Our customers' machine shops and inspection rooms measure turned and ground parts by hand, and they ask us for a gauge that shows the size directly.
Please design a digital outside micrometer for 0 to 25 mm that we can sell beside our mechanical hand gauges.

1. Display in steps of 0.001 mm; error no more than 0.004 mm at 20 °C. Operators switch it off, zero it anywhere and return to the absolute reading.
2. With a flat battery it must still read to 0.01 mm.
3. Wear-resistant measuring faces 6.5 mm across. It must reach 20 mm in from the edge of work up to 25 mm thick.
4. Measuring force 5 to 10 N, whoever uses it. The frame may yield 0.002 mm under 10 N.
5. Half an hour in a warm hand may shift the reading by 0.002 mm at most.
6. A lock for the setting: free to tight within a third of a turn, shifting the reading by no more than 0.002 mm at 0.1 N m. It must stand 0.2 N m both ways.
7. Splash proof to IP54; coolant is everywhere.
8. One battery cell, changed with a coin without opening the electronics' cover, lasting a year. Customers stock the 1.5 V SR44, which we prefer; another common coin cell is acceptable.
9. Gauge rooms must be able to take up thread wear and reset the mechanical zero without dismantling the gauge.
10. Closed, it fits a case pocket of 190 x 70 x 32 mm. Mass under 400 g.
11. 20,000 a year, at a factory cost of no more than 60 euros.

We turn, mill, grind, lap and assemble in house. Regular suppliers cover castings, forgings, extrusions, sheet work, powder metal, plastics, rubber, springs, heat treatment, plating, painting, circuit boards and catalogue parts.

The designer's answer:

## What a thousandth asks for

The work is clamped between two faces, so everything in that loop counts: frame, screw, bearings and the operator's hand. The working load is 10 N along the spindle. The hand adds heat: a steel bow spanning 37 mm grows 37 × 11.5e-6 × 5 = 0.002 mm if it warms by 5 K. That is the whole allowance, so the bow needs insulated grips.

A screw of 0.5 mm lead with 50 thimble divisions reads 0.01 mm without a battery. The same screw can drive the electronic reading, where 0.001 mm is 0.72 degrees of turn.

## Choices that fix the layout

| Question | Option | At the brief's limits | Result |
|---|---|---|---|
| Reading | Printed capacitive discs round the spindle | Five periods a turn: 0.1 mm each, divided by 100 | Chosen |
| | Glass scale and optical head | Free of thread error, but adds a scale and head to the 60 euros and needs clean optics | Cost and coolant rule it out |
| Electronics | Case under the barrel, beside the bow | 62.5 mm high overall | Chosen |
| | Same case above the barrel | 51 + 50 = 101 mm, against 70 | Out |
| Frame | Steel | About 0.0015 mm at 10 N, an estimate to be tested | Chosen |
| | Aluminium, same section | 0.0015 × 210/70 = 0.0045 mm | Out |
| Force limit | Ratchet | Clicks, and drives positively in opening | Chosen |
| | Friction sleeve | Force changes with oil and wear | Out |
| Supply | 3 V CR1632 | Feeds the chip directly | Chosen |
| | 1.5 V SR44 | Below the 1.6 V assumed for the chip; needs a converter | Out, against the stated preference |

## A bow that stays stiff and cool

The frame is one C45 forging: a bow 6.5 mm thick, a barrel 23 mm across and a case 15.5 mm thick under its cover. Forging saves the chips of milling from solid at 20,000 a year. The throat floor lies 24.3 mm from the axis. Its corner radius reduces the reach to 22.9 mm at the anvil's face.

A 14 mm hole and a 14 mm slot lighten the bow and take the pegs of two ABS guards. These put 2.5 mm of plastic over the bow's faces; its inner edge stays bare.

## Carrying the screw without play

The spindle runs 0.01 mm free in a honed brass bush at the nose. An 18 mm long M8 x 0.5 nut carries it 67 mm further back. The spindle's thread fills the nut over the full 25.5 mm stroke.

The nut's end has three slits and a cone. A taper nut closes it by 0.4 mm for each millimetre of advance, which takes up wear. Running the thimble out to about 42 mm uncovers its spanner hole. The scale sleeve turns by friction for the mechanical zero.

## Turning a disc that must not move along

The rotor turns with the spindle but stays in place. An ordinary key with 0.03 mm play at 3.2 mm radius would lose 0.03/(2π × 3.2) × 0.5 = 0.0007 mm, nearly a whole step. A sprung ball in a V-groove has no such play; only the ball's own 0.01 mm in its plunger is left.

An acetal ring spaces the two hubs. The discs are bonded against a shim, so the glue takes up tolerances and leaves a 0.1 mm gap. A preload spring presses the rotor forward with 0.52 N/mm × 2.5 mm = 1.3 N, above the ball's estimated 0.7 N drag.

## Clicking before the hand presses too hard

Two rings with 12 saw teeth are pressed together by 2.5 N/mm × 2.6 mm = 6.5 N. At a friction of 0.18 the teeth take about 9 N mm and the spring's sliding end about 3, so the knob starts to slip near 12 N mm. At the teeth's tips the spring is 0.4 mm shorter, and it takes near 14. Wiper and thrust rings use about 5. The screw and the face need about 1.1 N mm per newton, which leaves about 8 N on the work.

## Locking a grooved shank

A screw straight onto the shank would bear on one spot, and at some settings on the edges of the ball's groove. An M4 x 0.5 screw therefore closes a slit brass collar. It takes up 0.03 mm of outer play and 0.06 mm in the bore: 0.09/0.5 of a turn, or 65 degrees. A pin in a track inside the knob keeps the screw captive and is its back stop.

At 0.2 N m the pin presses on the knob's lug with 200/4.05 = 49 N, over 1 x 0.55 mm. ABS yields near 45 N/mm² and would carry only 25 N there, so the pin would dent it. Die-cast zinc yields near 200 N/mm² and carries 110 N, for a little more money.

## Keeping coolant out

Rubber rings close both ends of the barrel. A gasket seals the cover, the key mat its holes, and O-rings the lock and the cell cap. Gasket and O-rings are squeezed by 20 to 23 %. The cap unscrews with a coin.

## Materials and processes

| Pieces | Material | Process and what it asks |
|---|---|---|
| Frame | C45 | Drop forged, machined, powder coated; 4° draft, 1 mm stock, barrel bores widening to the rear so that all are cut from there |
| Spindle, anvil | 100Cr6 | Turned, carbide brazed on, hardened, ground |
| Inner sleeve with nut | 11SMnPb30 | Turned, slit, lands ground; soft nut lapped to its spindle |
| Thimble, scale sleeve, ratchet knob and stem | 11SMnPb30 | Turned, satin chromed; scales engraved, grips knurled |
| Clamp screw | 11SMnPb30 | Turned, blackened |
| Lock knob | Zinc ZP5 | Die-cast with its track, satin chromed |
| Bushes, collars, taper nut | Brass C360 | Turned from bar |
| Ratchet rings | Sintered steel | Pressed with their teeth, hardened, ground |
| Guards, cover, cap, cell holder | ABS | Injection moulded with draft; the cap's thread turned |
| Window; thrust rings | Acrylic; acetal | Injection moulded |
| Seals, gasket; key mat | NBR; silicone | Compression moulded |
| Springs; cell contacts | Spring steel; phosphor bronze | Coiled or formed from strip |
| Rotor, stator, main board | FR4 | Etched and routed |

Bought: carbide discs, ball plunger, display, contact strip, foam pad, carbon pills, cell, encoder cable, O-rings, stop pin, washer and screws.

## Order of assembly

1. Press in anvil and guide bush; hone the bush. Fit clamp collar, lock screw, stop pin and knob.
2. Press in the stator on its collar, its cable leading. Add thrust rings, rotor and preload spring, then press in the inner sleeve.
3. Fit sleeve spring, scale sleeve, seal and taper nut. Screw in the spindle from the rear, then the ball plunger from the case, then the wiper.
4. Lap the two faces as a pair and wash them. Clamp the thimble at zero with the ratchet stem.
5. Solder the encoder cable to the main board and screw on the filled cover; add cell, cap and guards.

## Check against the brief

| Need | Verdict |
|---|---|
| 0 to 25 mm | Met: 25.5 mm |
| 0.001 mm steps, 0.004 mm error, key functions | To be tested; accuracy rests on thread grinding and lapping |
| 0.01 mm without battery | Met, but by counting lines: every fifth is longer, and the scales carry no figures, which must be engraved before release |
| Faces 6.5 mm | Met: 6.5 − 0.01 = 6.49 mm, the trade's 6.5 mm spindle less its running play; 6.29 mm of it is flat inside the edge breaks |
| Reach 20 mm | Met: 22.9 mm at the worst place |
| Force 5 to 10 N | To be tested; friction at screw and face 40 % off would give 6 to 13 N. No spring cures a spread of 1.4/0.6 = 2.3 against 10/5 = 2: lapping and grease must hold that friction within a third, and the ratchet spring be weakened to leave 6.7 N on the work |
| Frame yield, hand heat | To be tested; the guards must be thicker if the bow warms by more than 0.002/(37 × 11.5e-6) = 4.7 K |
| Lock within a third of a turn | Met from first contact (65°); missed from the back stop (245°). Fine serrations must replace the two flats between knob and screw, so that the back stop can be set 30° from first contact: 30 + 65 = 95°, against 120°. The knob's track is long enough for that: 300° less the pin's 14° leaves 286° |
| Lock shift | To be tested; estimate 0.001 mm at 0.1 N m |
| Lock 0.2 N m both ways | To be tested, with the knob's hold on the screw. At the back stop the lug can carry 110 N against the pin's 49 N |
| IP54 | To be tested; the nut's thread is shielded only by the thimble, which needs a seal inside if water passes |
| Cell change by coin | Met: the cap's slot, 2 mm wide and 1.6 mm deep, lies outside the cover |
| SR44 preferred | Missed: it would need a converter; the CR1632 relies on the brief's leave for another common coin cell |
| A year per cell | To be tested; 130 mAh / 0.012 mA = 10,800 h, with the current an estimate |
| Wear and zero adjustment | Met, but to reach the taper nut the moving face is drawn just out of its guide bush, and the electronic zero must be set again |
| 190 x 70 x 32 mm | Met: 172 x 62.5 x 27.5 mm, lock backed off |
| 400 g | Met: 360 g |
| 60 euros | Not costed, and to be priced from quotes and shop times before release; the printed encoder, forged frame and moulded covers serve it |

Two points stay open. No stop ends the opening travel: past 26 mm the ball climbs out of its groove, after which zero must be set again, and at 48 mm the spindle comes out, which allows cleaning. A removable stop must end the travel between 25.5 and 26 mm, so that the absolute zero isn't lost unnoticed. The lock presses from one side, so forcing it tips the moving face by a few thousandths; if the shift passes 0.002 mm at 0.1 N m, the collar's play must be cut.

The model that follows still has the lock knob on its two flats, the stronger ratchet spring, scales without figures and no opening stop; release waits until these are changed.

design.py (build123d, millimetres) builds the pieces and their assembly, and ends with product, the parts list, where each made piece names the folder of its shop programs. Its other words: bodies: what moves as one, the first standing still; joins: how the copies of a body hold; joints: a tree, each at 0 in the pose drawn; after: joints that move first; holds_by: the pair that keeps a setting, or hand, or load; lifted: off the floor for this move; stops: copies that meet at the end of a range; loops: pins that close a linkage; followers: pushed along until they touch; springs: their two ends; cables: drawn only; order: each copy with the way it comes from, and how far; show: about six seconds of the product at work; comes_out: pulls right out; limbs: a latch, tab or flap that bends as part of its piece; yearly: how many are made in a year; spec: the ratings, loads, sizes and flows of such a product; turn: leaves its place by turning. Part 1 of 2:

FILE: design.py
"""Digital outside micrometer, 0 to 25 mm. x runs along the spindle from the anvil's face; it lies on its back."""
from functools import cache
from math import asin, cos, degrees, hypot, radians, sin, sqrt, tan

from build123d import *


OPENING, STROKE, LEAD, DIVISIONS = 4.765, 25.5, 0.5, 50
PLAY, GUIDE_PLAY = 0.03, 0.01  # running seats, and the ground spindle in its honed guide, on the diameter
TIGHT, GROUND_TIGHT, PIN_TIGHT = 0.04, 0.035, 0.016  # pressed seats: turned, ground, and small ground pins
EDGE, LEAD_IN, RELIEF = 0.3, 0.4, 1.5  # chamfers of turned edges and of the bores that the spindle enters; width of thread reliefs

# Frame, about the spindle's axis
FORGE_DRAFT, FORGE_R, BLEND_R, FORGE_STOCK = 4, 2, 3, 1
ARM_X, ARM_W, ARM_TOP, ARM_SLOPE = -3.6, 6.8, 3.5, 16.5
BOW_T, BOW_R, BOW_BOTTOM, THROAT, THROAT_R = 6.5, 22, -47.5, 24.3, 7.5  # thickness, and outline under the guards
NOSE_X, NOSE_R, BARREL_X, BARREL_R, BARREL_SLOPE, REAR_X = 30.7, 8.5, 52.5, 11.5, 35, 78
CASE_X, CASE_TOP, CASE_BOTTOM, CASE_CORNER_X, CASE_CORNER_Y = 33.3, -10.6, -51, 53, -37.6
SEAT_Z = 7  # the case wall ends just under the cover's face
FLOOR_Z, WELL_Z, CASE_WALL, POST_R, POCKET_R = -4, -7, 2, 2.7, 2.2  # electronics pocket
NOSE_BORE, COLLAR_BORE, COLLAR_BORE_X, CHAMBER_D, CHAMBER_X, BARREL_BORE, SHOULDER_X = 10, 11, 40.5, 18.5, 53.5, 20, 63.5
SLOT_X, SLOT_Y, SLOT_D, SLOT_W = (46, 57.4), -15.8, 16, 7  # undercut that lightens the nose and opens the chamber for the cable and the key
PEGS, PEG_D, PEG_L = [(-6.5, -31.5), (8.5, -36), (24, -36)], 14, 2.5  # a lightening hole and slot take the guards' pegs
GUARD_T, GUARD_R, GUARD_HEEL, GUARD_TOP, GUARD_END, GUARD_MARGIN, GUARD_GAP = 11.5, 24.2, (3.8, -26), -19, 32.8, 2.2, 0.1
GUARD_PLAY = 0.5  # round the forged bow

# Spindle and anvil; places along x are those with the faces closed
BORE_D, TIP_L, TIP_EDGE = 6.5, 3.2, 0.1
SPINDLE_D = BORE_D - GUIDE_PLAY  # the carbide discs are brazed on, ground flush, and lapped as a pair in the frame
ANVIL_SHANK_D, ANVIL_SHANK_L = 4, 4.5  # a solid plug, pressed into the arm to its collar
SCREW_D, THREAD_X, NUT_X, TAPER_X, SPINDLE_END = 8, 78, 108, 127, 133  # M8 x 0.5, hardened, ground and lapped to its nut; no stop, so it screws out at the back
TAPER_D, TAPER = 7.4, 1 / 5
KEY_X, KEY_D, KEY_PITCH, KEY_L, BALL_D, BALL_STROKE = 60.3, 3, 0.5, 5, 1.5, 0.5  # ball plunger, screwed in and set from the pocket
GROOVE, GROOVE_DEPTH, GROOVE_RAMP = (KEY_X - STROKE - 0.5, KEY_X + 1), 0.65, 3  # the ramp lifts the ball as the spindle is screwed out
GROOVE_ROOT = SPINDLE_D / 2 - GROOVE_DEPTH
BALL_R, KEY_R = GROOVE_ROOT + BALL_D / sqrt(2), BORE_D / 2 + PLAY  # from the spindle's axis to the ball's centre and the plunger's nose
WIPER_D, WIPER_T, WIPER_SKIRT, WIPER_SEAT, SEAL_D, SEAL_T, SEAL_SEAT = 13, 1.3, 2, 3, 21.3, 2, 2.5  # seats, with room for the rubber to swell
SPIGOT_D, LIP_T, LIP_GRIP, SEAL_GRIP = 7.6, 0.5, 0.1, 0.4  # only the wiper's lip touches the spindle

# Lock
LOCK_X, LOCK_TURN, LOCK_OPEN = 45.5, 90, 180
LOCK_D, LOCK_PITCH, LOCK_THREAD_Z = 4, 0.5, 9.4
LOCK_BOSS_D, LOCK_BOSS_DRAFT, LOCK_BOSS_Z, LOCK_GLAND_D, LOCK_GLAND_Z, LOCK_CORD_D = 12, 15, 10.6, 5.6, 9.2, 1  # under the knob
COLLAR_L, COLLAR_D, COLLAR_FLAT, FLAT_W, SLIT_W = 8, 6.55, 4.5, 5, 1  # the screw's tip never leaves the flat, so the collar can't turn
LOCK_HEAD_D, LOCK_FLATS, LOCK_HEAD_H, KNOB_SEAT, KNOB_SCREW_L = 6.6, 4.4, 1.8, 2.7, 4
LOCK_KNOB_Z, LOCK_KNOB_D, LOCK_KNOB_TOP_D, LOCK_KNOB_RIM, LOCK_KNOB_H, DOME_R, RIBS, RIB_H = LOCK_BOSS_Z + 0.3, 12, 7, 1.9, 3.8, 1.8, 44, 0.25
LOCK_FACE_D = LOCK_KNOB_D + 0.6
PIN_R, PIN_D, PIN_L, PIN_Z, TRACK_W, TRACK_DEPTH, LUG_ANGLE = 4.05, 1, 4, 7.8, 1.5, 1.2, 60  # the stop pin runs in a track inside the knob and keeps the screw captive
SMALL_D, SMALL_PITCH, SMALL_L, SMALL_HEAD_D = 2.5, 0.45, 5, 5  # screws of lock knob and ratchet; set with thread locker

# Encoder and main nut
STATOR_X, DISC_D, DISC_T, HUB_D, AIR_GAP = 57, 18, 1, 10, 0.1
DISC_SEAT_D, DISC_GLUE = HUB_D - 0.2, 0.1  # the discs are bonded with the thrust ring and a shim between them, so the glue takes up all tolerance
ROTOR_BUSH_D, ROTOR_BUSH_L, FLANGE_D, FLANGE_T, STATOR_BACK_D, CLEAR_D, THRUST_T = 13, 5, 13, 1, 11.2, 6.8, 0.8
PERIODS, PICKUP_BAND, GUARD_BAND, DRIVE_BAND, LOBE_BAND = 5, (5.55, 6.15), (6.3, 6.75), (6.9, 8.65), (7, 8.45)  # 0.1 mm of travel a period, in four phases
ENCODER, CORE_D, COAX_D, CORE_PITCH = ("PH1", "PH3", "PICKUP", "PH0", "PH2"), 0.5, 0.8, 1.27  # the pickup's core is a coax; opposite phases run in pairs
THRUST_X = STATOR_X + (AIR_GAP - THRUST_T) / 2
ROTOR_X, ROTOR_BUSH_X = STATOR_X + AIR_GAP, THRUST_X + THRUST_T
ROTOR_BUSH_END = ROTOR_X + DISC_T + DISC_GLUE + ROTOR_BUSH_L  # the inner sleeve, just behind it, stops the rotor lifting
PRELOAD_X, PRELOAD_D, PRELOAD_L, WIRE_D = ROTOR_BUSH_END + THRUST_T, 10, 5, 0.6
LAND_L, WAIST_D = 4, 13  # the inner sleeve is pressed in on two lands
NUT_END, NUT_CLEAR_D, NUT_OUTER_D, NUT_CONE, SLITS, SLIT_L = 126, 8.8, 11, (10.3, 9.5, 2), 3, 12
TAPER_NUT_X, TAPER_NUT_D, TAPER_NUT_THREAD, NUT_THREAD = 117.3, 13.5, 5.4, (117.3, 121.3)  # 1.4 of travel closes the slit nut by 0.5
LEAF_X, LEAF_L, LEAF_W, LEAF_T, LEAF_FLOOR, RECESS_L, RECESS_W = 92, 12, 2.6, 0.2, 5.3, 13.7, 3

# Scales
SLEEVE_X, SLEEVE_END, SLEEVE_D, SLEEVE_BORE, ZERO_X = REAR_X - SEAL_SEAT, 112, 15, 12.5, 83
RIM_D, RIM_T = 16.8, 0.8  # the seal holds this rim against the inner sleeve
INDEX_ANGLE, TICK_DEPTH, TICK_GAP, SLEEVE_TICKS = 15, 0.12, 4, (14, 22)  # degrees round the sleeve; engraved, not laser marked
INDEX_LINE = SEAL_SEAT + SEAL_T, ZERO_X + STROKE + 1 - SLEEVE_X
TOMMY_D, SPANNER_X, NUT_SPANNER_X = 1.5, 81.5, 123.6  # spanner holes in sleeve and taper nut
THIMBLE_L, THIMBLE_EDGE_D, THIMBLE_D, THIMBLE_BORE, BEVEL_L, THIMBLE_TICKS = 50.6, 16.2, 17.5, 15.4, 6.4, (3.6, 5.8)
GRIP_D, GRIP_FROM, GRIP_TO = 18.5, 26, 49
KNURL_DEPTH, GRIP_KNURL, KNOB_KNURL = 0.3, (48, 23), (54, 14)  # (diamonds round, rows)

# Ratchet, from the thimble's end
STEM_D, STEM_L, KNOB_Z, KNOB_L, KNOB_D, NECK_D, NECK_L = 10, 3.3, 3.6, 14.4, 14, 10.2, 4
STEM_THREAD, STEM_PITCH, STEM_THREAD_L, PIVOT_D, PIVOT_END = 4, 0.7, 6, 4.5, 15
RING_D, RING_T, TEETH, TOOTH_H, TOOTH_STEEP = 8, 2.2, 12, 0.4, 1.5  # steep flank in degrees of the ring
KNOB_BORE, KNOB_WEB, WASHER_T, RATCHET_SPRING_D = 8.3, 2, 0.8, 6.2
RING_SEAT_L = RING_T - EDGE  # each ring's seat ends short of its teeth, so the other ring's tips turn clear of it
RING_BACK = STEM_L + 2 * RING_T + TOOTH_H
RATCHET_SPRING_L = PIVOT_END - RING_BACK - KNOB_WEB

# Cover and keys
COVER_X, COVER_TOP, COVER_BOTTOM, COVER_CORNER_X, COVER_CORNER_Y = (33.8, 77.4), -11, -50.1, 53.2, -37
PANEL_Z, BEZEL_Z, BEZEL_BOTTOM, COVER_EDGE = 8.6, 9.7, -33.4, 0.4
COVER_WALL, PLUG_Z, PLUG_PLAY = 1.7, 5, 0.1  # the cover's back is let into the pocket
STEP_Y = COVER_TOP + 0.2  # the frame is milled down to the cover's seat from here
COVER_SCREWS = [(36.2, -13.5), (75.1, -13.5), (75.1, -35.2), (52.3, -47.7), (36.2, -47.7)]
COVER_SCREW_D, COVER_SCREW_PITCH, COVER_SCREW_L, COVER_THREAD_L, HEAD_D, HEAD_H, HEAD_Z = 1.6, 0.35, 4, 3.9, 2.8, 0.8, 7.8
VIEW_AT, VIEW_W, VIEW_H, VIEW_SLOPE_W, VIEW_SLOPE_H = (55.8, -22.6), 31.2, 12.2, 2.2, 1
KEYS = [(41.7 + 11 * i, -42.3 + 2.7 * i) for i in range(3)]
BUTTON_D, BUTTON_TOP, DISH_L, DISH_W, DISH_DEPTH = 2.9, 9.5, 5.8, 3.8, 0.8
MAT_D, MAT_T, MAT_STRIP, WEB_D, WEB_BORE, WEB_H, WEB_T, KEY_TRAVEL = 6.8, 1.25, 3, 5.4, 4.2, 1.15, 0.8, 0.4  # a key closes while its top still stands above the panel
PILL_D, PILL_T = 2.5, 0.4
GASKET_D, REBATE_W, REBATE_DEPTH = 1, 1.15, 0.8  # in a rebate round the pocket; 40 Shore A, so the cover stays flat between its screws
CORINGS = [(46, -34.8, 0, 9, 4.4), (56, -34, 0, 9, 2.8), (47.2, -40.5, 90, 5, 3.2), (58.2, -38.2, 90, 3.6, 3.2), (56, -44, 45, 3.2, 2), (69, -37.2, 28, 3.2, 2.2),
           (38.4, -37.3, 0, 3, 2.4), (37.5, -24, 90, 13, 1.2)]  # (x, y, angle, length, width)

# Display, board and cell
GLASS_W, GLASS_H, GLASS_T, LEDGE, WINDOW_T, STRIP_W, STRIP_H = 33, 15.6, 1, 1.8, 1, 1.4, 2.4
GLASS_AT = VIEW_AT[0], VIEW_AT[1] - LEDGE / 2
WINDOW_Z = BEZEL_Z - COVER_WALL - WINDOW_T
STRIP_Y = GLASS_AT[1] - GLASS_H / 2 + LEDGE / 2
BOARD_TOP, BOARD_T, BOARD_GAP, BOSS_D, BOARD_HOLE_D = 4, 1, 0.3, 3.6, 1.7
BOARD_Z = BOARD_TOP - BOARD_T
BOARD_SCREWS, TAPPING_D, TAPPING_L = [(39.5, -33.6), (69.5, -33.6), (59, -42), (46.8, -44.9)], 1.4, 5
CABLE_AT, STATOR_PADS_R = (70, -21), 7.8
CELL_AT, CELL_D, CELL_H, CELL_Z = (51, -34), 16, 3.2, -3  # IEC CR1632
HOLDER_D, HOLDER_BORE, HOLDER_MOUTH, HOLDER_FUNNEL, HOLDER_T, ARM_WIDTH, CELL_STOP = 19.2, 16.4, 17.6, 0.8, 1, 4, 0.3
CAP_D, CAP_SEAT_Z, CAP_THREAD, CAP_PITCH, CAP_RUN_OUT, CAP_BORE, CAP_FLOOR = 23.5, -8.2, 18, 0.75, 0.95, 13.2, 3
CAP_THREAD_Z, CAP_NOSE_D = FLOOR_Z - 0.2, 15.6
CORD_D, GLAND_D, GLAND_DEPTH = 1.5, 22, 1.15
CONTACT_W, CONTACT_T, CONTACT_R, CONTACT_FOOT, CONTACT_TIP, TAB_SLOT = 3, 0.2, 0.5, 3, 1.8, (1.2, 4.4)  # soldered at the tab only, in a jig; the foot springs too
MINUS_WAY, MINUS_ROOT, MINUS_KNEE, MINUS_FLARE = 130, 11.5, 3, 25  # a knee bears on the minus face along one line, and wipes it clean
PLUS_WAY, PLUS_LEAN, PLUS_FLARE, PLUS_TOUCH_Z = 215, 11, 55, -1.7  # the plus contact ends well clear of the earthed frame
PLUS_T, PLUS_FOOT, PLUS_CLEAR, PLUS_TIP = 0.15, 3.5, 0.4, 2.4  # its foot stands clear of the board and springs, so it follows a cell of 15.7 to 16

UP = (Align.CENTER, Align.CENTER, Align.MIN)
DOWN = (Align.CENTER, Align.CENTER, Align.MAX)


# Outlines of the round pieces, as (diameter, z)
def step(d, start, end, first=0, last=0):
    """One diameter from start to end, with a chamfer at its first and last edge."""
    return [(d - 2 * first, start)] * bool(first) + [(d, start + first), (d, end - last)] + [(d - 2 * last, end)] * bool(last)


def tapped(d, pitch, mouth, depth):
    """A blind tapped hole that runs down from mouth, and the drilled hole under it."""
    end = mouth - depth - 2 * pitch
    return [(0, end - 0.3 * (d - pitch)), *step(d - pitch, end, mouth - depth), *step(d, mouth - depth, mouth)]


def led_in(d, start, end, lead=LEAD_IN):
    """A bore with a chamfered mouth at its end."""
    return [(d, start), (d, end - lead), (d + 2 * lead, end)]


def grip(d, start, end):
    """A band to be knurled, which rises from the knurl's root at both ends."""
    return [(d - 2 * KNURL_DEPTH, start), *step(d, start + 0.6, end - 0.6), (d - 2 * KNURL_DEPTH, end)]


def taper_d(x):
    return TAPER_D - (x - TAPER_X) * TAPER


def shifted(outline, origin):
    return [(d, z - origin) for d, z in outline]


SPINDLE = shifted([*step(SPINDLE_D, TIP_L, THREAD_X - 0.8), *step(SCREW_D, THREAD_X, TAPER_X - 0.7), (TAPER_D, TAPER_X - 0.4), (TAPER_D, TAPER_X), (taper_d(SPINDLE_END), SPINDLE_END)], TIP_L)
ANVIL_COLLAR, ANVIL_FLOOR = -ARM_X - TIP_L, ARM_X - ANVIL_SHANK_L - 1
ANVIL = [*step(SPINDLE_D, 0, ANVIL_COLLAR), *step(ANVIL_SHANK_D + PIN_TIGHT, ANVIL_COLLAR, ANVIL_COLLAR + ANVIL_SHANK_L, 0, EDGE)]
BUSH_X, BUSH_END, BACKING_X = NOSE_X + WIPER_SEAT, LOCK_X - COLLAR_L / 2 - 0.1, LOCK_X + COLLAR_L / 2 + 0.1
GUIDE_BUSH = shifted([*step(SPIGOT_D, NOSE_X, BUSH_X, 0.2), *step(NOSE_BORE + TIGHT, BUSH_X, COLLAR_BORE_X, EDGE),  # pressed in to its flange, then honed in line with the nut
                      *step(COLLAR_BORE - 0.2, COLLAR_BORE_X, BUSH_END)], NOSE_X)
WIPER_INSIDE = [*step(SPINDLE_D - LIP_GRIP, 0, LIP_T), *step(SPIGOT_D - LIP_GRIP, WIPER_T, WIPER_T + WIPER_SKIRT)]
CLAMP_COLLAR = step(COLLAR_BORE - PLAY, 0, COLLAR_L, EDGE, EDGE)
STATOR_SEAT_X = STATOR_X - DISC_T - DISC_GLUE
BACKING_COLLAR = shifted([*step(COLLAR_BORE + TIGHT, BACKING_X, CHAMBER_X, EDGE), *step(FLANGE_D, CHAMBER_X, CHAMBER_X + FLANGE_T),
                          *step(STATOR_BACK_D, CHAMBER_X + FLANGE_T, STATOR_SEAT_X), *step(DISC_SEAT_D, STATOR_SEAT_X, THRUST_X)], BACKING_X)
ROTOR_BUSH = shifted([*step(DISC_SEAT_D, ROTOR_BUSH_X, ROTOR_BUSH_END - ROTOR_BUSH_L), *step(ROTOR_BUSH_D, ROTOR_BUSH_END - ROTOR_BUSH_L, ROTOR_BUSH_END, 0, EDGE)], ROTOR_BUSH_X)
CONE_X, LAND_D = NUT_END - NUT_CONE[2], BARREL_BORE + GROUND_TIGHT
INNER_SLEEVE = shifted([
    (BARREL_BORE - 0.4, SHOULDER_X), *step(LAND_D, SHOULDER_X + 0.6, SHOULDER_X + LAND_L), *step(WAIST_D, SHOULDER_X + LAND_L, SLEEVE_X - LAND_L),
    *step(LAND_D, SLEEVE_X - LAND_L, SLEEVE_X, 0, EDGE), *step(SLEEVE_BORE - PLAY, SLEEVE_X, SLEEVE_END, 0, EDGE),
    *step(NUT_CONE[0], SLEEVE_END, NUT_THREAD[0]), *step(NUT_OUTER_D, *NUT_THREAD, 0, (NUT_OUTER_D - NUT_CONE[0]) / 2),
    (NUT_CONE[0], CONE_X), (NUT_CONE[1], NUT_END)], SHOULDER_X)
MAIN_NUT = shifted([*step(PRELOAD_D + 0.2, SHOULDER_X, PRELOAD_X + PRELOAD_L), *step(NUT_CLEAR_D, PRELOAD_X + PRELOAD_L, NUT_X), *step(SCREW_D, NUT_X, NUT_END)], SHOULDER_X)
TAPER_NUT = step(TAPER_NUT_D, 0, NUT_END - TAPER_NUT_X, EDGE, EDGE)
TAPER_NUT_BORE = shifted([*step(NUT_OUTER_D, TAPER_NUT_X, TAPER_NUT_X + TAPER_NUT_THREAD), *step(NUT_OUTER_D - LEAD, TAPER_NUT_X + TAPER_NUT_THREAD, CONE_X - 0.5),
                          (NUT_CONE[1], NUT_END)], TAPER_NUT_X)
SCALE_SLEEVE = [*step(RIM_D, 0, RIM_T, EDGE), *step(SLEEVE_D, RIM_T, SLEEVE_END - SLEEVE_X, 0, EDGE)]
THIMBLE = [(THIMBLE_EDGE_D, 0), *step(THIMBLE_D, BEVEL_L, GRIP_FROM), *grip(GRIP_D, GRIP_FROM, GRIP_TO), (GRIP_D - 2, GRIP_TO + 0.6), (NECK_D + EDGE, THIMBLE_L)]
THIMBLE_INSIDE = [*step(THIMBLE_BORE, 0, TAPER_X - ZERO_X), (TAPER_D, TAPER_X - ZERO_X), (taper_d(ZERO_X + THIMBLE_L), THIMBLE_L)]
RATCHET_STEM = [*step(STEM_THREAD, -STEM_THREAD_L, -RELIEF, 0.5), *step(STEM_THREAD - 1, -RELIEF, 0), *step(STEM_D, 0, STEM_L, EDGE, 0.15),
                *step(PIVOT_D + PIN_TIGHT, STEM_L, STEM_L + RING_SEAT_L), *step(PIVOT_D - 2 * PLAY, STEM_L + RING_T, PIVOT_END)]
KNOB_GRIP = NECK_L + 0.2, KNOB_L - 0.5
RATCHET_KNOB = [*step(NECK_D, 0, NECK_L, 0.15), (KNOB_D - 1, NECK_L), *grip(KNOB_D, *KNOB_GRIP), (KNOB_D - 1.6, KNOB_L)]
KNOB_INSIDE = shifted([*step(KNOB_BORE, KNOB_Z, RING_BACK - RING_T), *step(RING_D, RING_BACK - RING_SEAT_L, RING_BACK), *step(PIVOT_D, RING_BACK, RING_BACK + KNOB_WEB),
                       *step(KNOB_BORE, RING_BACK + KNOB_WEB, KNOB_Z + KNOB_L)], KNOB_Z)
CLAMP_SCREW = shifted([*step(LOCK_D, COLLAR_FLAT, LOCK_KNOB_Z, 0.5), *step(LOCK_HEAD_D, LOCK_KNOB_Z, LOCK_KNOB_Z + LOCK_HEAD_H)], COLLAR_FLAT)
CAP = shifted([(CAP_D - 0.8, -BARREL_R), (CAP_D, -BARREL_R + 0.4), (CAP_D, CAP_SEAT_Z), *step(CAP_THREAD, CAP_SEAT_Z, CAP_THREAD_Z, 0, 0.5),
               (CAP_NOSE_D, CAP_THREAD_Z), (CAP_NOSE_D - 0.1, CELL_Z)], -BARREL_R)

def half(outline):
    """The half section inside an outline."""
    corners = [(0, outline[0][1]), *outline, (0, outline[-1][1])]
    return Face(Wire.make_polygon([(d / 2, 0, z) for d, z in dict.fromkeys(corners)]))


def turned(outside, inside=None):
    """A round piece; inside is an outline, or the diameter of a plain bore."""
    with BuildPart() as p:
        revolve(half(outside), Axis.Z)
        if inside:
            revolve(half(inside if isinstance(inside, list) else step(inside, outside[0][1], outside[-1][1])), Axis.Z, mode=Mode.SUBTRACT)
    return p.part


def radial_hole(d, z):
    """A hole through the -x wall of a round piece."""
    return Solid.make_cylinder(d / 2, BARREL_R, Plane((0, 0, z), z_dir=(-1, 0, 0)))

def knurled(outside, inside, d, start, end, starts, rows):
    """A round piece with a band of diamonds between start and end."""
    def node(row, k):
        return Vector(d / 2 - KNURL_DEPTH * ((row + k) % 2 == 0 or row in (0, rows)), 0, start + (end - start) * row / rows).rotate(Axis.Z, 180 / starts * k)

    column = [Face(Wire.make_polygon([node(row, k + odd), node(row + 1, k + 1 - odd), crest]))
              for row in range(rows) for k in (0, 1) for odd in [(row + k) % 2] for crest in (node(row, k + 1 - odd), node(row + 1, k + odd))]
    ends = [Face(Wire.make_polygon([node(row, k) for k in range(2 * starts)])) for row in (0, rows)]
    with BuildPart() as p:
        add([turned([at for at in outside if at[1] <= start]), turned([at for at in outside if at[1] >= end]),
             Solid(Shell([Rot(Z=360 / starts * n) * f for n in range(starts) for f in column] + ends))])
        revolve(half(inside), Axis.Z, mode=Mode.SUBTRACT)
    return p.part


# Frame
def bow_outline(grown=0):
    face_x, back_x = ARM_X + FORGE_STOCK + grown, ARM_X - ARM_W - grown
    heel_x = back_x - (ARM_TOP - BOW_BOTTOM) * tan(radians(ARM_SLOPE))
    corners = [((face_x, ARM_TOP), FORGE_R + 0.4), ((back_x, ARM_TOP), FORGE_R + 0.4), ((heel_x, BOW_BOTTOM - grown), BOW_R + grown), ((CASE_X + 8, BOW_BOTTOM - grown), 0),
               ((CASE_X + 8, -12), 0), ((CASE_X + 1, -12), 0), ((CASE_X + 1, -THROAT), THROAT_R + 1), ((face_x, -THROAT), THROAT_R)]
    return rounded(corners)


def rounded(corners):
    """A polygon from (corner, radius) pairs."""
    with BuildSketch() as s:
        Polygon(*[at for at, _ in corners], align=None)
        for at, r in corners:
            if r:
                fillet(s.vertices().sort_by_distance((*at, 0))[0], r)
    return s.sketch


def throat_cut():
    """What is milled off the arm's inner face and the nose."""
    return rounded([((ARM_X, 12), 0), ((ARM_X, 0.3 - THROAT), THROAT_R), ((NOSE_X - 12, 0.3 - THROAT), 0), ((NOSE_X, CASE_TOP - 3), 0), ((NOSE_X, 12), 0)])


def lock_boss():
    with BuildPart() as p:
        with BuildSketch(Plane.XY.offset(NOSE_BORE / 2)):
            Circle(LOCK_BOSS_D / 2)
        extrude(amount=LOCK_BOSS_Z + FORGE_STOCK - NOSE_BORE / 2, taper=LOCK_BOSS_DRAFT)
        fillet(p.edges().group_by(Axis.Z)[-1], 1.5)
    return p.part


@cache
def forging():
    front, rear = NOSE_X - FORGE_STOCK, REAR_X + 1.1 * FORGE_STOCK
    rear_y = CASE_CORNER_Y + (rear - REAR_X) * (CASE_CORNER_Y - CASE_BOTTOM) / (REAR_X - CASE_CORNER_X)
    plan = rounded([((front, 15), 0), ((front, 0.5 - NOSE_R), 3), ((CASE_X, CASE_TOP), 1.5), ((CASE_X, CASE_BOTTOM), 3),
                    ((CASE_CORNER_X, CASE_BOTTOM), 4), ((rear, rear_y), 3), ((rear, 15), 0)])
    cone_x = BARREL_X - 5 / tan(radians(BARREL_SLOPE))
    with BuildPart() as case:
        with BuildSketch(Plane.YZ.offset(front - 1)):
            Circle(NOSE_R)
            Rectangle(1 - CASE_BOTTOM, 2 * NOSE_R, align=(Align.MAX, Align.CENTER))
        extrude(amount=rear - front + 2)
        revolve(rounded([((cone_x, 0), 0), ((rear + 1, 0), 0), ((rear + 1, BARREL_R), 0), ((BARREL_X, BARREL_R), BLEND_R), ((cone_x, BARREL_R - 5), 0)]), Axis.X)
        split(bisect_by=Plane.XY)
        fillet([e for e in case.edges() if cone_x < (m := e @ 0.5).X < rear and m.Z > 1 and m.Y > CASE_TOP and abs(hypot(max(m.Y, 0), m.Z) - NOSE_R) < 0.01], BLEND_R)
        extrude(plan, BARREL_R + 1, taper=FORGE_DRAFT, mode=Mode.INTERSECT)
        sides = case.faces().filter_by(lambda f: abs(f.normal_at().Z - sin(radians(FORGE_DRAFT))) < 0.01)
        fillet([e for e in sides.edges() if sum(e in f.edges() for f in sides) == 1 and e.center().Z > 1], FORGE_R)
    with BuildPart() as p:
        extrude(bow_outline(), BOW_T / 2, taper=FORGE_DRAFT)
        fillet(p.edges().group_by(Axis.Z)[-1], FORGE_R)
        add(case.part)
        fillet([e for e in p.edges(Select.NEW) if (e @ 0.5).Z > 0.1], FORGE_R)
        mirror(about=Plane.XY)
        with Locations((LOCK_X, 0)):
            add(lock_boss())
    return p.part


COVER_CORNERS = [(COVER_X[0], COVER_TOP), (COVER_X[0], COVER_BOTTOM), (COVER_CORNER_X, COVER_BOTTOM), (COVER_X[1], COVER_CORNER_Y), (COVER_X[1], COVER_TOP)]


def cover_outline():
    return rounded(list(zip(COVER_CORNERS, (0.6, 2.4, 3.6, 2.4, 0.6))))


@cache
def pocket_outline(grown=0):
    """The inside of the case's wall, which runs round the five screw posts."""
    with BuildSketch() as s:
        Polygon(*COVER_CORNERS, align=None)
        offset(amount=-CASE_WALL)
        with Locations(COVER_SCREWS):
            Circle(POST_R, mode=Mode.SUBTRACT)
        fillet(s.vertices(), POCKET_R)
        if grown:
            offset(amount=grown)
    return s.sketch


def well_outline():
    """The deeper part of the pocket, beside the floor that carries the cap's thread."""
    r = GLAND_D / 2 + 1.3
    x, y = (v + r for v in CELL_AT)
    with BuildSketch() as s:
        add(pocket_outline())
        add(rounded([((x, y), r), ((0, y), 0), ((0, CASE_BOTTOM), 0), ((x, CASE_BOTTOM), 0)]), mode=Mode.SUBTRACT)
        fillet([s.vertices().sort_by_distance(at)[0] for at in ((CASE_X, y, 0), (x, CASE_BOTTOM, 0))], POCKET_R)
    return s.sketch


def make_frame():
    with BuildPart() as p:
        add(forging())
        extrude(throat_cut(), BARREL_R, both=True, mode=Mode.SUBTRACT)
        split(bisect_by=Plane.YZ.offset(REAR_X), keep=Keep.BOTTOM)
        with Locations((NOSE_X, STEP_Y, SEAT_Z)):
            Box(50, 45, 10, align=(Align.MIN, Align.MAX, Align.MIN), mode=Mode.SUBTRACT)
        extrude(Pos(Z=FLOOR_Z) * pocket_outline(), SEAT_Z - FLOOR_Z, dir=(0, 0, 1), mode=Mode.SUBTRACT)
        extrude(Pos(Z=SEAT_Z) * pocket_outline(REBATE_W), REBATE_DEPTH, dir=(0, 0, -1), mode=Mode.SUBTRACT)
        extrude(Pos(Z=WELL_Z) * well_outline(), FLOOR_Z - WELL_Z, dir=(0, 0, 1), mode=Mode.SUBTRACT)
        with BuildSketch():
            SlotCenterPoint((sum(SLOT_X) / 2, SLOT_Y), (SLOT_X[1], SLOT_Y), SLOT_D)
        extrude(amount=SLOT_W / 2, both=True, mode=Mode.SUBTRACT)
        with Locations(Rot(Y=90)):
            add(turned([*step(NOSE_BORE, NOSE_X, COLLAR_BORE_X), *step(COLLAR_BORE, COLLAR_BORE_X, CHAMBER_X), *step(CHAMBER_D, CHAMBER_X, SHOULDER_X),
                        *led_in(BARREL_BORE, SHOULDER_X, REAR_X, EDGE)]), mode=Mode.SUBTRACT)
            add(turned([(0, ANVIL_FLOOR - 0.3 * ANVIL_SHANK_D), *step(ANVIL_SHANK_D, ANVIL_FLOOR, ARM_X)]), mode=Mode.SUBTRACT)
        with Locations(COVER_SCREWS):
            add(turned(tapped(COVER_SCREW_D, COVER_SCREW_PITCH, SEAT_Z, COVER_THREAD_L)), mode=Mode.SUBTRACT)
        with Locations(PEGS[0]):
            Hole(PEG_D / 2)
        with BuildSketch():
            SlotCenterPoint((Vector(PEGS[1]) + Vector(PEGS[2])) / 2, PEGS[2], PEG_D)
        extrude(amount=BOW_T, both=True, mode=Mode.SUBTRACT)
        with Locations((LOCK_X, 0)):
            add(turned([*step(LOCK_D, 0, LOCK_GLAND_Z), *step(LOCK_GLAND_D, LOCK_GLAND_Z, LOCK_BOSS_Z), *step(LOCK_FACE_D, LOCK_BOSS_Z, BARREL_R + 1)]), mode=Mode.SUBTRACT)
        with Locations((LOCK_X + PIN_R, 0, PIN_Z)):
            Cylinder(PIN_D / 2, PIN_L, align=UP, mode=Mode.SUBTRACT)
        with Locations(CELL_AT):  # cell opening
            add(turned([*step(CAP_D + 0.5, -BARREL_R, CAP_SEAT_Z), *step(GLAND_D, CAP_SEAT_Z, CAP_SEAT_Z + GLAND_DEPTH),
                        *step(CAP_THREAD, CAP_SEAT_Z + GLAND_DEPTH, FLOOR_Z)]), mode=Mode.SUBTRACT)
    return p.part


def bow_room():
    with BuildPart() as p:
        extrude(bow_outline(GUARD_PLAY), BOW_T / 2, taper=2)
        fillet(p.edges().group_by(Axis.Z)[-1], 1)
        for x, more in (GUARD_END - 2, -0.1), (GUARD_END + 0.5, 1.1):  # clears the blend into the case
            with BuildSketch(Plane.YZ.offset(x)):
                Polygon((BOW_BOTTOM - more, 0), (-THROAT, 0), (-THROAT, BOW_T / 2 + more), (BOW_BOTTOM - more + 0.2, BOW_T / 2 + more), align=None)
        loft()
        split(bisect_by=Plane.YZ.offset(GUARD_END + 0.4), keep=Keep.BOTTOM)
    return p.part


@cache
def make_front_guard():
    with BuildPart() as p:
        with BuildSketch(Plane.XY.offset(GUARD_GAP)) as s:
            with Locations(GUARD_HEEL):
                Circle(GUARD_R)
                Rectangle(GUARD_END - GUARD_HEEL[0], 2 * GUARD_R, align=(Align.MIN, Align.CENTER))
            add(rounded([((ARM_X - GUARD_MARGIN, 1), 0), ((ARM_X - GUARD_MARGIN, -THROAT - GUARD_MARGIN), THROAT_R + GUARD_MARGIN),
                         ((CASE_X, -THROAT - GUARD_MARGIN), 0), ((CASE_X, 1), 0)]), mode=Mode.SUBTRACT)
            split(bisect_by=Plane.XZ.offset(-GUARD_TOP))
            fillet(s.vertices().group_by(Axis.Y)[-1], 1.5)
            fillet(s.vertices().group_by(Axis.X)[-1], 1)
        extrude(amount=GUARD_T / 2 - GUARD_GAP, taper=1)
        fillet(p.edges().group_by(Axis.Z)[-1], 0.8)
        add(bow_room(), mode=Mode.SUBTRACT)
        with Locations([(*at, BOW_T / 2) for at in PEGS]):
            Cone(PEG_D / 2 - 0.2, PEG_D / 2 - 0.15, PEG_L, align=DOWN)
            Cone(PEG_D / 2 - 1.4, PEG_D / 2 - 1.45, PEG_L, align=DOWN, mode=Mode.SUBTRACT)
    return p.part


def make_rear_guard():
    return mirror(make_front_guard(), Plane.XY)


# Spindle, bearings and seals
def make_tip():
    return turned(step(SPINDLE_D, 0, TIP_L, TIP_EDGE))


def make_anvil():
    return turned(ANVIL)


def make_spindle():
    with BuildPart() as p:
        add(turned(SPINDLE, tapped(STEM_THREAD, STEM_PITCH, SPINDLE_END - TIP_L, STEM_THREAD_L + 1)))
        with BuildSketch(Plane.YZ.offset(GROOVE_ROOT + 1)):
            SlotCenterPoint((0, sum(GROOVE) / 2 - TIP_L), (0, GROOVE[1] - TIP_L), 2.02)
        extrude(amount=-1, taper=45, mode=Mode.SUBTRACT)
        with BuildSketch(Plane.XY.offset(GROOVE[0] - TIP_L)):
            Polygon((GROOVE_ROOT + 0.01, 0), (GROOVE_ROOT + 1, -1), (GROOVE_ROOT + 1, 1), align=None)
        extrude(amount=GROOVE_RAMP + 0.5, dir=(GROOVE_DEPTH, 0, -GROOVE_RAMP), mode=Mode.SUBTRACT)
    return p.part


def make_guide_bush():
    return turned(GUIDE_BUSH, led_in(BORE_D, 0, BUSH_END - NOSE_X))


def rubber_ring(d, t, seat_d, seat_l, inside):
    with BuildPart() as p:
        add(turned([*step(d, 0, t), *step(seat_d, t, t + seat_l, 0, EDGE)], inside))
        fillet(p.edges().group_by(Axis.Z)[0].sort_by(SortBy.RADIUS)[-1], 0.8)
    return p.part


def make_wiper():
    return rubber_ring(WIPER_D, WIPER_T, NOSE_BORE + SEAL_GRIP, WIPER_SKIRT, WIPER_INSIDE)


def make_sleeve_seal():
    return rubber_ring(SEAL_D, SEAL_T, BARREL_BORE + SEAL_GRIP, SEAL_SEAT - RIM_T, SLEEVE_D - SEAL_GRIP)


def make_inner_sleeve():
    with BuildPart() as p:
        add(turned(INNER_SLEEVE, MAIN_NUT))
        for k in range(SLITS):
            with BuildSketch(Plane.YZ.rotated((0, 0, 360 / SLITS * k))):
                SlotCenterPoint((0, NUT_END - SHOULDER_X), (0, NUT_END - SHOULDER_X - SLIT_L), SLIT_W)
            extrude(amount=SLEEVE_BORE, mode=Mode.SUBTRACT)
        with BuildSketch(Plane.YZ.offset(LEAF_FLOOR)), Locations((0, LEAF_X - SHOULDER_X)):
            SlotOverall(RECESS_L, RECESS_W, rotation=90)
        extrude(amount=2, mode=Mode.SUBTRACT)
    return p.part


def make_taper_nut():
    with BuildPart() as p:
        add(turned(TAPER_NUT, TAPER_NUT_BORE))
        add(radial_hole(TOMMY_D, NUT_SPANNER_X - TAPER_NUT_X), mode=Mode.SUBTRACT)
    return p.part


# Scales; ticks stand about the piece's +x, and angles run toward its +y
def sleeve_ticks():
    """(z, first angle, last angle): whole millimetres on one side of the index line, halves on the other."""
    return [(ZERO_X - SLEEVE_X + k * LEAD, side * TICK_GAP, side * (TICK_GAP + SLEEVE_TICKS[k % 10 == 0])) for k in range(51) for side in [-1 if k % 2 else 1]]


def vee(root, out, across):
    """The section of an engraved line, open along out."""
    root, out, across = Vector(root), Vector(out) * 2 * TICK_DEPTH, Vector(across) * 2 * TICK_DEPTH
    return Face(Wire.make_polygon([root, root + out + across, root + out - across]))


def make_scale_sleeve():
    root = SLEEVE_D / 2 - TICK_DEPTH
    with BuildPart() as p:
        add(turned(SCALE_SLEEVE, SLEEVE_BORE))
        extrude(vee((root, 0, INDEX_LINE[0]), (1, 0, 0), (0, 1, 0)), INDEX_LINE[1] - INDEX_LINE[0], dir=(0, 0, 1), mode=Mode.SUBTRACT)
        revolve([Rot(Z=min(a, b)) * vee((root, 0, z), (1, 0, 0), (0, 0, 1)) for z, a, b in sleeve_ticks() if abs(b - a) == SLEEVE_TICKS[0]], Axis.Z, SLEEVE_TICKS[0], mode=Mode.SUBTRACT)
        revolve([Rot(Z=min(a, b)) * vee((root, 0, z), (1, 0, 0), (0, 0, 1)) for z, a, b in sleeve_ticks() if abs(b - a) == SLEEVE_TICKS[1]], Axis.Z, SLEEVE_TICKS[1], mode=Mode.SUBTRACT)
        add(radial_hole(TOMMY_D, SPANNER_X - SLEEVE_X), mode=Mode.SUBTRACT)
    return p.part


def tick_root(z):
    """The radius at the bottom of a thimble tick."""
    return (THIMBLE_EDGE_D + (THIMBLE_D - THIMBLE_EDGE_D) * z / BEVEL_L) / 2 - TICK_DEPTH


def make_thimble():
    ticks = [Solid.extrude(vee((tick_root(-0.5), 0, -0.5), (1, 0, 0), (0, 1, 0)), (tick_root(end) - tick_root(-0.5), 0, end + 0.5)) for end in THIMBLE_TICKS]
    with BuildPart() as p:
        add(knurled(THIMBLE, THIMBLE_INSIDE, GRIP_D, GRIP_FROM, GRIP_TO, *GRIP_KNURL))
        add([Rot(Z=-360 / DIVISIONS * k) * ticks[k % 5 == 0] for k in range(DIVISIONS)], mode=Mode.SUBTRACT)
    return p.part


def strip(points, width, t, r):
    """A bent strip whose middle runs through (x, z) points; r is the inner radius of its bends."""
    with BuildPart() as p:
        with BuildLine(Plane.XZ) as path:
            FilletPolyline(*points, radius=r + t / 2)
        with BuildSketch(Plane(path.line @ 0, x_dir=(0, 1, 0), z_dir=path.line % 0)):
            Rectangle(width, t)
        sweep()
    return p.part


LEAF_R = 2
LEAF_RISE = sqrt((SLEEVE_BORE / 2) ** 2 - (LEAF_W / 2) ** 2) - LEAF_FLOOR - LEAF_T
LEAF_PATH = [(-LEAF_L / 2, LEAF_T / 2), (0, LEAF_T / 2 + LEAF_RISE), (LEAF_L / 2, LEAF_T / 2)]


def make_sleeve_spring():
    return strip(LEAF_PATH, LEAF_W, LEAF_T, LEAF_R)

# Ratchet
def make_ratchet_stem():
    with BuildPart() as p:
        add(turned(RATCHET_STEM, tapped(SMALL_D, SMALL_PITCH, PIVOT_END, SMALL_L)))
        with Locations(Pos(Z=STEM_L / 2) * Rot(X=90)):
            Hole(TOMMY_D / 2)
    return p.part


def saw_teeth():
    """Face teeth whose ramps climb clockwise."""
    corners = (0, RING_T), (TOOTH_STEEP, RING_T + TOOTH_H), (360 / TEETH, RING_T)
    sections = [Wire.make_polygon([(r * cos(radians(a)), r * sin(radians(a)), z) for a, z in corners]) for r in (PIVOT_D / 2 - 0.5, RING_D / 2 + 0.5)]
    return [Rot(Z=360 / TEETH * k) * Solid.make_loft(sections, ruled=True) for k in range(TEETH)]


def make_ratchet_ring():
    with BuildPart() as p:
        Cylinder(RING_D / 2 + 1, RING_T, align=UP)
        add(saw_teeth())
        add(turned(step(RING_D + GROUND_TIGHT, 0, RING_T + 1), PIVOT_D), mode=Mode.INTERSECT)
    return p.part


def make_ratchet_knob():
    return knurled(RATCHET_KNOB, KNOB_INSIDE, KNOB_D, *KNOB_GRIP, *KNOB_KNURL)


def coil(d, length):
    return turned(step(d, 0, length), d - 2 * WIRE_D)


def make_ratchet_spring():
    return coil(RATCHET_SPRING_D, RATCHET_SPRING_L)


# Lock
def make_clamp_collar():
    with BuildPart() as p:
        add(turned(CLAMP_COLLAR, led_in(COLLAR_D, 0, COLLAR_L)))
        with Locations((COLLAR_FLAT, 0, COLLAR_L / 2)):
            Box(2, COLLAR_BORE, FLAT_W, align=(Align.MIN, Align.CENTER, Align.CENTER), mode=Mode.SUBTRACT)
        Box(SLIT_W, COLLAR_BORE, COLLAR_L, align=(Align.CENTER, Align.MIN, Align.MIN), mode=Mode.SUBTRACT)
    return p.part


def make_clamp_screw():
    top = CLAMP_SCREW[-1][1]
    with BuildPart() as p:
        add(turned(CLAMP_SCREW, tapped(SMALL_D, SMALL_PITCH, top, KNOB_SCREW_L - 0.2)))
        with Locations((0, 0, top)), GridLocations(0, LOCK_FLATS + 2, 1, 2):
            Box(LOCK_HEAD_D, 2, LOCK_HEAD_H, align=DOWN, mode=Mode.SUBTRACT)
    return p.part


def make_lock_knob():
    """A low dome; the grooves between its ribs run up the rim and fade out at the plain ring round the screw."""
    r, top = LOCK_KNOB_D / 2, LOCK_KNOB_TOP_D / 2
    with BuildPart() as groove:
        with BuildLine(Plane.XZ) as root:
            FilletPolyline((r - RIB_H, -0.1), (r - RIB_H - 0.04, LOCK_KNOB_RIM - RIB_H / 2), (top - 0.2, LOCK_KNOB_H + 0.1), radius=DOME_R - RIB_H)
        with BuildSketch(Plane(root.line @ 0, x_dir=(0, 1, 0), z_dir=root.line % 0)):
            Polygon((0, 0), (-0.35, -0.35), (0.35, -0.35), align=None)
        sweep()
    with BuildPart() as p:
        with BuildSketch(Plane.XZ):
            add(rounded([((0, 0), 0), ((r, 0), 0), ((r - 0.04, LOCK_KNOB_RIM), DOME_R), ((top, LOCK_KNOB_H), DOME_R), ((0, LOCK_KNOB_H + 0.5), 0)]))
        revolve(axis=Axis.Z)
        with PolarLocations(0, RIBS, start_angle=180 / RIBS):
            add(groove.part, mode=Mode.SUBTRACT)
        with BuildSketch():
            Circle(LOCK_HEAD_D / 2 + 0.1)
            Rectangle(LOCK_KNOB_D, LOCK_FLATS + 0.1, mode=Mode.INTERSECT)
        extrude(amount=LOCK_HEAD_H, mode=Mode.SUBTRACT)
        with Locations((0, 0, LOCK_KNOB_H + 1)):
            CounterBoreHole(SMALL_D / 2 + 0.1, SMALL_HEAD_D / 2 + 0.1, LOCK_KNOB_H + 1 - KNOB_SEAT)
        with BuildSketch(Plane.XZ.rotated((0, 0, -LOCK_OPEN - degrees(asin(PIN_D / 2 / PIN_R))))), Locations((PIN_R, 0)):
            Rectangle(TRACK_W, TRACK_DEPTH, align=(Align.CENTER, Align.MIN))
        revolve(axis=Axis.Z, revolution_arc=360 - LUG_ANGLE, mode=Mode.SUBTRACT)
    return p.part


# Encoder
def make_backing_collar():
    return turned(BACKING_COLLAR, led_in(CLEAR_D, 0, THRUST_X - BACKING_X, TIP_EDGE))


def make_preload_spring():
    return coil(PRELOAD_D, PRELOAD_L)


def make_thrust_ring():
    return turned(step(DISC_SEAT_D, 0, THRUST_T), CLEAR_D)


def make_rotor_bush():
    with BuildPart() as p:
        add(turned(ROTOR_BUSH, led_in(BORE_D, 0, ROTOR_BUSH_END - ROTOR_BUSH_X)))
        with Locations(Pos(Z=KEY_X - ROTOR_BUSH_X) * Rot(Y=90)):
            Cylinder(KEY_D / 2, ROTOR_BUSH_D, align=UP, mode=Mode.SUBTRACT)
    return p.part


def make_key_screw():
    """The body of a ball plunger; its spring is inside."""
    with BuildPart() as p:
        add(turned(step(KEY_D, 0, KEY_L, EDGE, EDGE), step(BALL_D + 0.01, 0, BALL_D + 0.1)))
        with BuildSketch(Plane.XY.offset(KEY_L)):
            RegularPolygon(0.75, 6, major_radius=False)
        extrude(amount=-1, mode=Mode.SUBTRACT)
    return p.part


def make_rotor():
    return turned(step(DISC_D, 0, DISC_T), HUB_D)


def make_stator():
    return turned(step(DISC_D, 0, DISC_T), HUB_D)


# Cover and what it carries
@cache
def make_cover():
    ceiling = PANEL_Z - COVER_WALL - 0.1
    with BuildPart() as p:
        extrude(Pos(Z=SEAT_Z) * cover_outline(), BEZEL_Z - SEAT_Z, taper=1)
        with BuildSketch(Plane.YZ.offset(NOSE_X)):
            Polygon((BEZEL_BOTTOM + 0.3, BEZEL_Z), (CASE_BOTTOM, BEZEL_Z), (CASE_BOTTOM, PANEL_Z), (BEZEL_BOTTOM, PANEL_Z), align=None)
        extrude(amount=50, mode=Mode.SUBTRACT)
        fillet(p.faces().sort_by(Axis.Z)[-1].edges() + p.edges().filter_by_position(Axis.Z, PANEL_Z - 0.01, PANEL_Z + 0.01).filter_by(lambda e: e.center().Y < BEZEL_BOTTOM - 0.1), COVER_EDGE)
        extrude(Pos(Z=PLUG_Z) * pocket_outline(-PLUG_PLAY), SEAT_Z - PLUG_Z, dir=(0, 0, 1))
        for z, w in (WINDOW_Z, 0), (BEZEL_Z - VIEW_SLOPE_H, 0.03), (BEZEL_Z, VIEW_SLOPE_W):
            with BuildSketch(Plane.XY.offset(z)), Locations(VIEW_AT):
                Rectangle(VIEW_W + 2 * w, VIEW_H + 2 * w)
        loft(ruled=True, mode=Mode.SUBTRACT)
        with BuildSketch(Plane.XY.offset(PLUG_Z)), Locations(GLASS_AT):  # seat of window and display
            Rectangle(GLASS_W + 0.3, GLASS_H + 0.3)
        extrude(amount=WINDOW_Z + WINDOW_T - PLUG_Z, taper=1, mode=Mode.SUBTRACT)
        with BuildSketch(Plane.XY.offset(PLUG_Z)), Locations(KEYS):  # room for the keys' webs
            Circle(WEB_D / 2 + 0.1)
        extrude(amount=ceiling - PLUG_Z, taper=2, mode=Mode.SUBTRACT)
        with BuildSketch(Plane.XY.offset(PANEL_Z)), Locations(KEYS):
            SlotOverall(DISH_L, DISH_W)
        extrude(amount=-DISH_DEPTH, taper=10, mode=Mode.SUBTRACT)
        with Locations(KEYS):
            Hole(BUTTON_D / 2 + 0.15)
        with Locations([(*at, HEAD_Z) for at in COVER_SCREWS]):
            Cylinder(HEAD_D / 2 + 0.1, BEZEL_Z, align=UP, mode=Mode.SUBTRACT)
            Hole(COVER_SCREW_D / 2 + 0.1)
        for x, y, angle, length, width in CORINGS:
            with BuildSketch(Plane.XY.offset(PLUG_Z)), Locations((x, y)):
                SlotOverall(length, width, rotation=angle)
            extrude(amount=ceiling - PLUG_Z, taper=1, mode=Mode.SUBTRACT)
        with Locations([(*at, BOARD_TOP) for at in BOARD_SCREWS]):
            Cylinder(BOSS_D / 2, PLUG_Z - BOARD_TOP, align=UP)
            Cylinder(0.4 * TAPPING_D, TAPPING_L - HOLDER_T - BOARD_T + 0.5, align=UP, mode=Mode.SUBTRACT)
    return p.part


def make_gasket():
    with BuildPart() as p:
        path = pocket_outline((REBATE_W - PLUG_PLAY) / 2).wire()
        with BuildSketch(Plane(path @ 0, z_dir=path % 0)):
            Circle(GASKET_D / 2)
        sweep(path=path)
    return p.part


def make_key_mat():
    top, neck = BUTTON_TOP - BOARD_TOP, MAT_T + WEB_H
    with BuildPart() as p:
        with BuildSketch():
            SlotCenterPoint(KEYS[1], KEYS[2], MAT_STRIP)
            with Locations(KEYS):
                Circle(MAT_D / 2)
        extrude(amount=MAT_T)
        with Locations(KEYS):
            add(turned([(WEB_D, MAT_T), (BUTTON_D + 0.4, neck), *step(BUTTON_D, neck, top, 0, 0.25)]))
            add(turned([*step(WEB_BORE, 0, MAT_T - WEB_T / 2), (PILL_D, neck - WEB_T)]), mode=Mode.SUBTRACT)
            add(turned(step(PILL_D, KEY_TRAVEL + PILL_T, neck)))
    return p.part


def make_pill():
    return turned(step(PILL_D, 0, PILL_T))


def make_window():
    with BuildPart() as p:
        Box(GLASS_W, GLASS_H, WINDOW_T, align=UP)
    return p.part


def make_display():
    with BuildPart() as p:
        Box(GLASS_W, GLASS_H, GLASS_T, align=DOWN)
        with Locations((0, LEDGE / 2, -GLASS_T)):
            Box(GLASS_W, GLASS_H - LEDGE, GLASS_T, align=DOWN)
    return p.part


def make_contact_strip():
    return Box(GLASS_W, STRIP_W, STRIP_H, align=UP)


def make_display_pad():
    return Box(GLASS_W - 5, 3, 1.5, align=UP)


def make_main_board():
    with BuildPart() as p:
        extrude(pocket_outline(-BOARD_GAP), BOARD_T, dir=(0, 0, 1))
        with Locations(BOARD_SCREWS):
            Hole(BOARD_HOLE_D / 2)
        with BuildSketch(), Locations([Pos(CELL_AT) * Rot(Z=way) * Pos(X=tab) for tab, way in TABS]):
            SlotOverall(*TAB_SLOT[::-1], rotation=90)
        extrude(amount=BOARD_T, mode=Mode.SUBTRACT)
    return p.part


# Cell; the contacts hang from z = 0, the board's underside, and x runs out from the cell's axis
MINUS_DROP = BOARD_Z - CELL_Z - CELL_H - CONTACT_T + 0.04
MINUS_PATH = [(x, z - CONTACT_T / 2) for x, z in ((MINUS_ROOT + CONTACT_FOOT, BOARD_T), (MINUS_ROOT + CONTACT_FOOT, 0), (MINUS_ROOT, 0),
                                                  (MINUS_KNEE, -MINUS_DROP), (MINUS_KNEE - CONTACT_TIP * cos(radians(MINUS_FLARE)), CONTACT_TIP * sin(radians(MINUS_FLARE)) - MINUS_DROP))]
PLUS_KNEE, PLUS_FOOT_Z = (CELL_D / 2 + PLUS_T / 2 - 0.06, PLUS_TOUCH_Z - BOARD_Z), -PLUS_CLEAR - PLUS_T / 2
PLUS_ROOT = PLUS_KNEE[0] + (PLUS_FOOT_Z - PLUS_KNEE[1]) * tan(radians(PLUS_LEAN))
PLUS_PATH = [(PLUS_ROOT - PLUS_FOOT, BOARD_T), (PLUS_ROOT - PLUS_FOOT, PLUS_FOOT_Z), (PLUS_ROOT, PLUS_FOOT_Z), PLUS_KNEE,  # the foot runs outward, so the leg closes on the can
             (PLUS_KNEE[0] + PLUS_TIP * sin(radians(PLUS_FLARE)), PLUS_KNEE[1] - PLUS_TIP * cos(radians(PLUS_FLARE)))]
TABS = (PLUS_PATH[0][0] + (TAB_SLOT[0] - PLUS_T) / 2, PLUS_WAY), (MINUS_PATH[0][0], MINUS_WAY)  # the plus tab lies against its slot's inner wall


def make_minus_contact():
    return strip(MINUS_PATH, CONTACT_W, CONTACT_T, CONTACT_R)


def make_plus_contact():
    return strip(PLUS_PATH, CONTACT_W, PLUS_T, CONTACT_R)


def make_cell():
    return turned([*step(CELL_D, 0, CELL_H - 0.3, 0.2, 0.2), *step(CELL_D - 3, CELL_H - 0.3, CELL_H)])


def make_cell_holder():
    mouth, stop = FLOOR_Z + 0.2, CELL_Z + CELL_H + CELL_STOP
    with BuildPart() as p:
        with BuildSketch(Plane.XY.offset(BOARD_Z)):
            for end in BOARD_SCREWS:
                SlotCenterPoint((Vector(CELL_AT) + Vector(end)) / 2, end, ARM_WIDTH)
        extrude(amount=-HOLDER_T)
        with Locations(CELL_AT):
            add(turned([(HOLDER_D - 0.15, mouth), (HOLDER_D, BOARD_Z)]))
            add(turned([(HOLDER_MOUTH, mouth), (HOLDER_BORE, mouth + HOLDER_FUNNEL), (HOLDER_BORE - 0.1, stop)]), mode=Mode.SUBTRACT)
        for way, start, end, low in (MINUS_WAY, MINUS_KNEE - CONTACT_TIP - 0.5, HOLDER_D / 2 + 0.1, stop - 0.2), (PLUS_WAY, TABS[0][0] - 1.2, HOLDER_D / 2 + 0.1, mouth):  # room for the contacts
            with Locations(Pos(*CELL_AT, low) * Rot(Z=way) * Pos(X=start)):
                Box(end - start, CONTACT_W + 0.6, BOARD_Z - low, align=(Align.MIN, Align.CENTER, Align.MIN), mode=Mode.SUBTRACT)
        with Locations(BOARD_SCREWS):
            Hole(BOARD_HOLE_D / 2)
    return p.part


def cap_body(outside):
    with BuildPart() as p:
        add(turned(outside, [(CAP_BORE - 0.15, CAP_FLOOR), (CAP_BORE, CAP[-1][1])]))
        with Locations((0, 0, 1.6 - 11)):  # coin slot
            Cylinder(11, 2, rotation=(90, 0, 0), mode=Mode.SUBTRACT)
    return p.part


def make_cell_cap():
    return cap_body(CAP)  # the thread is turned, not moulded
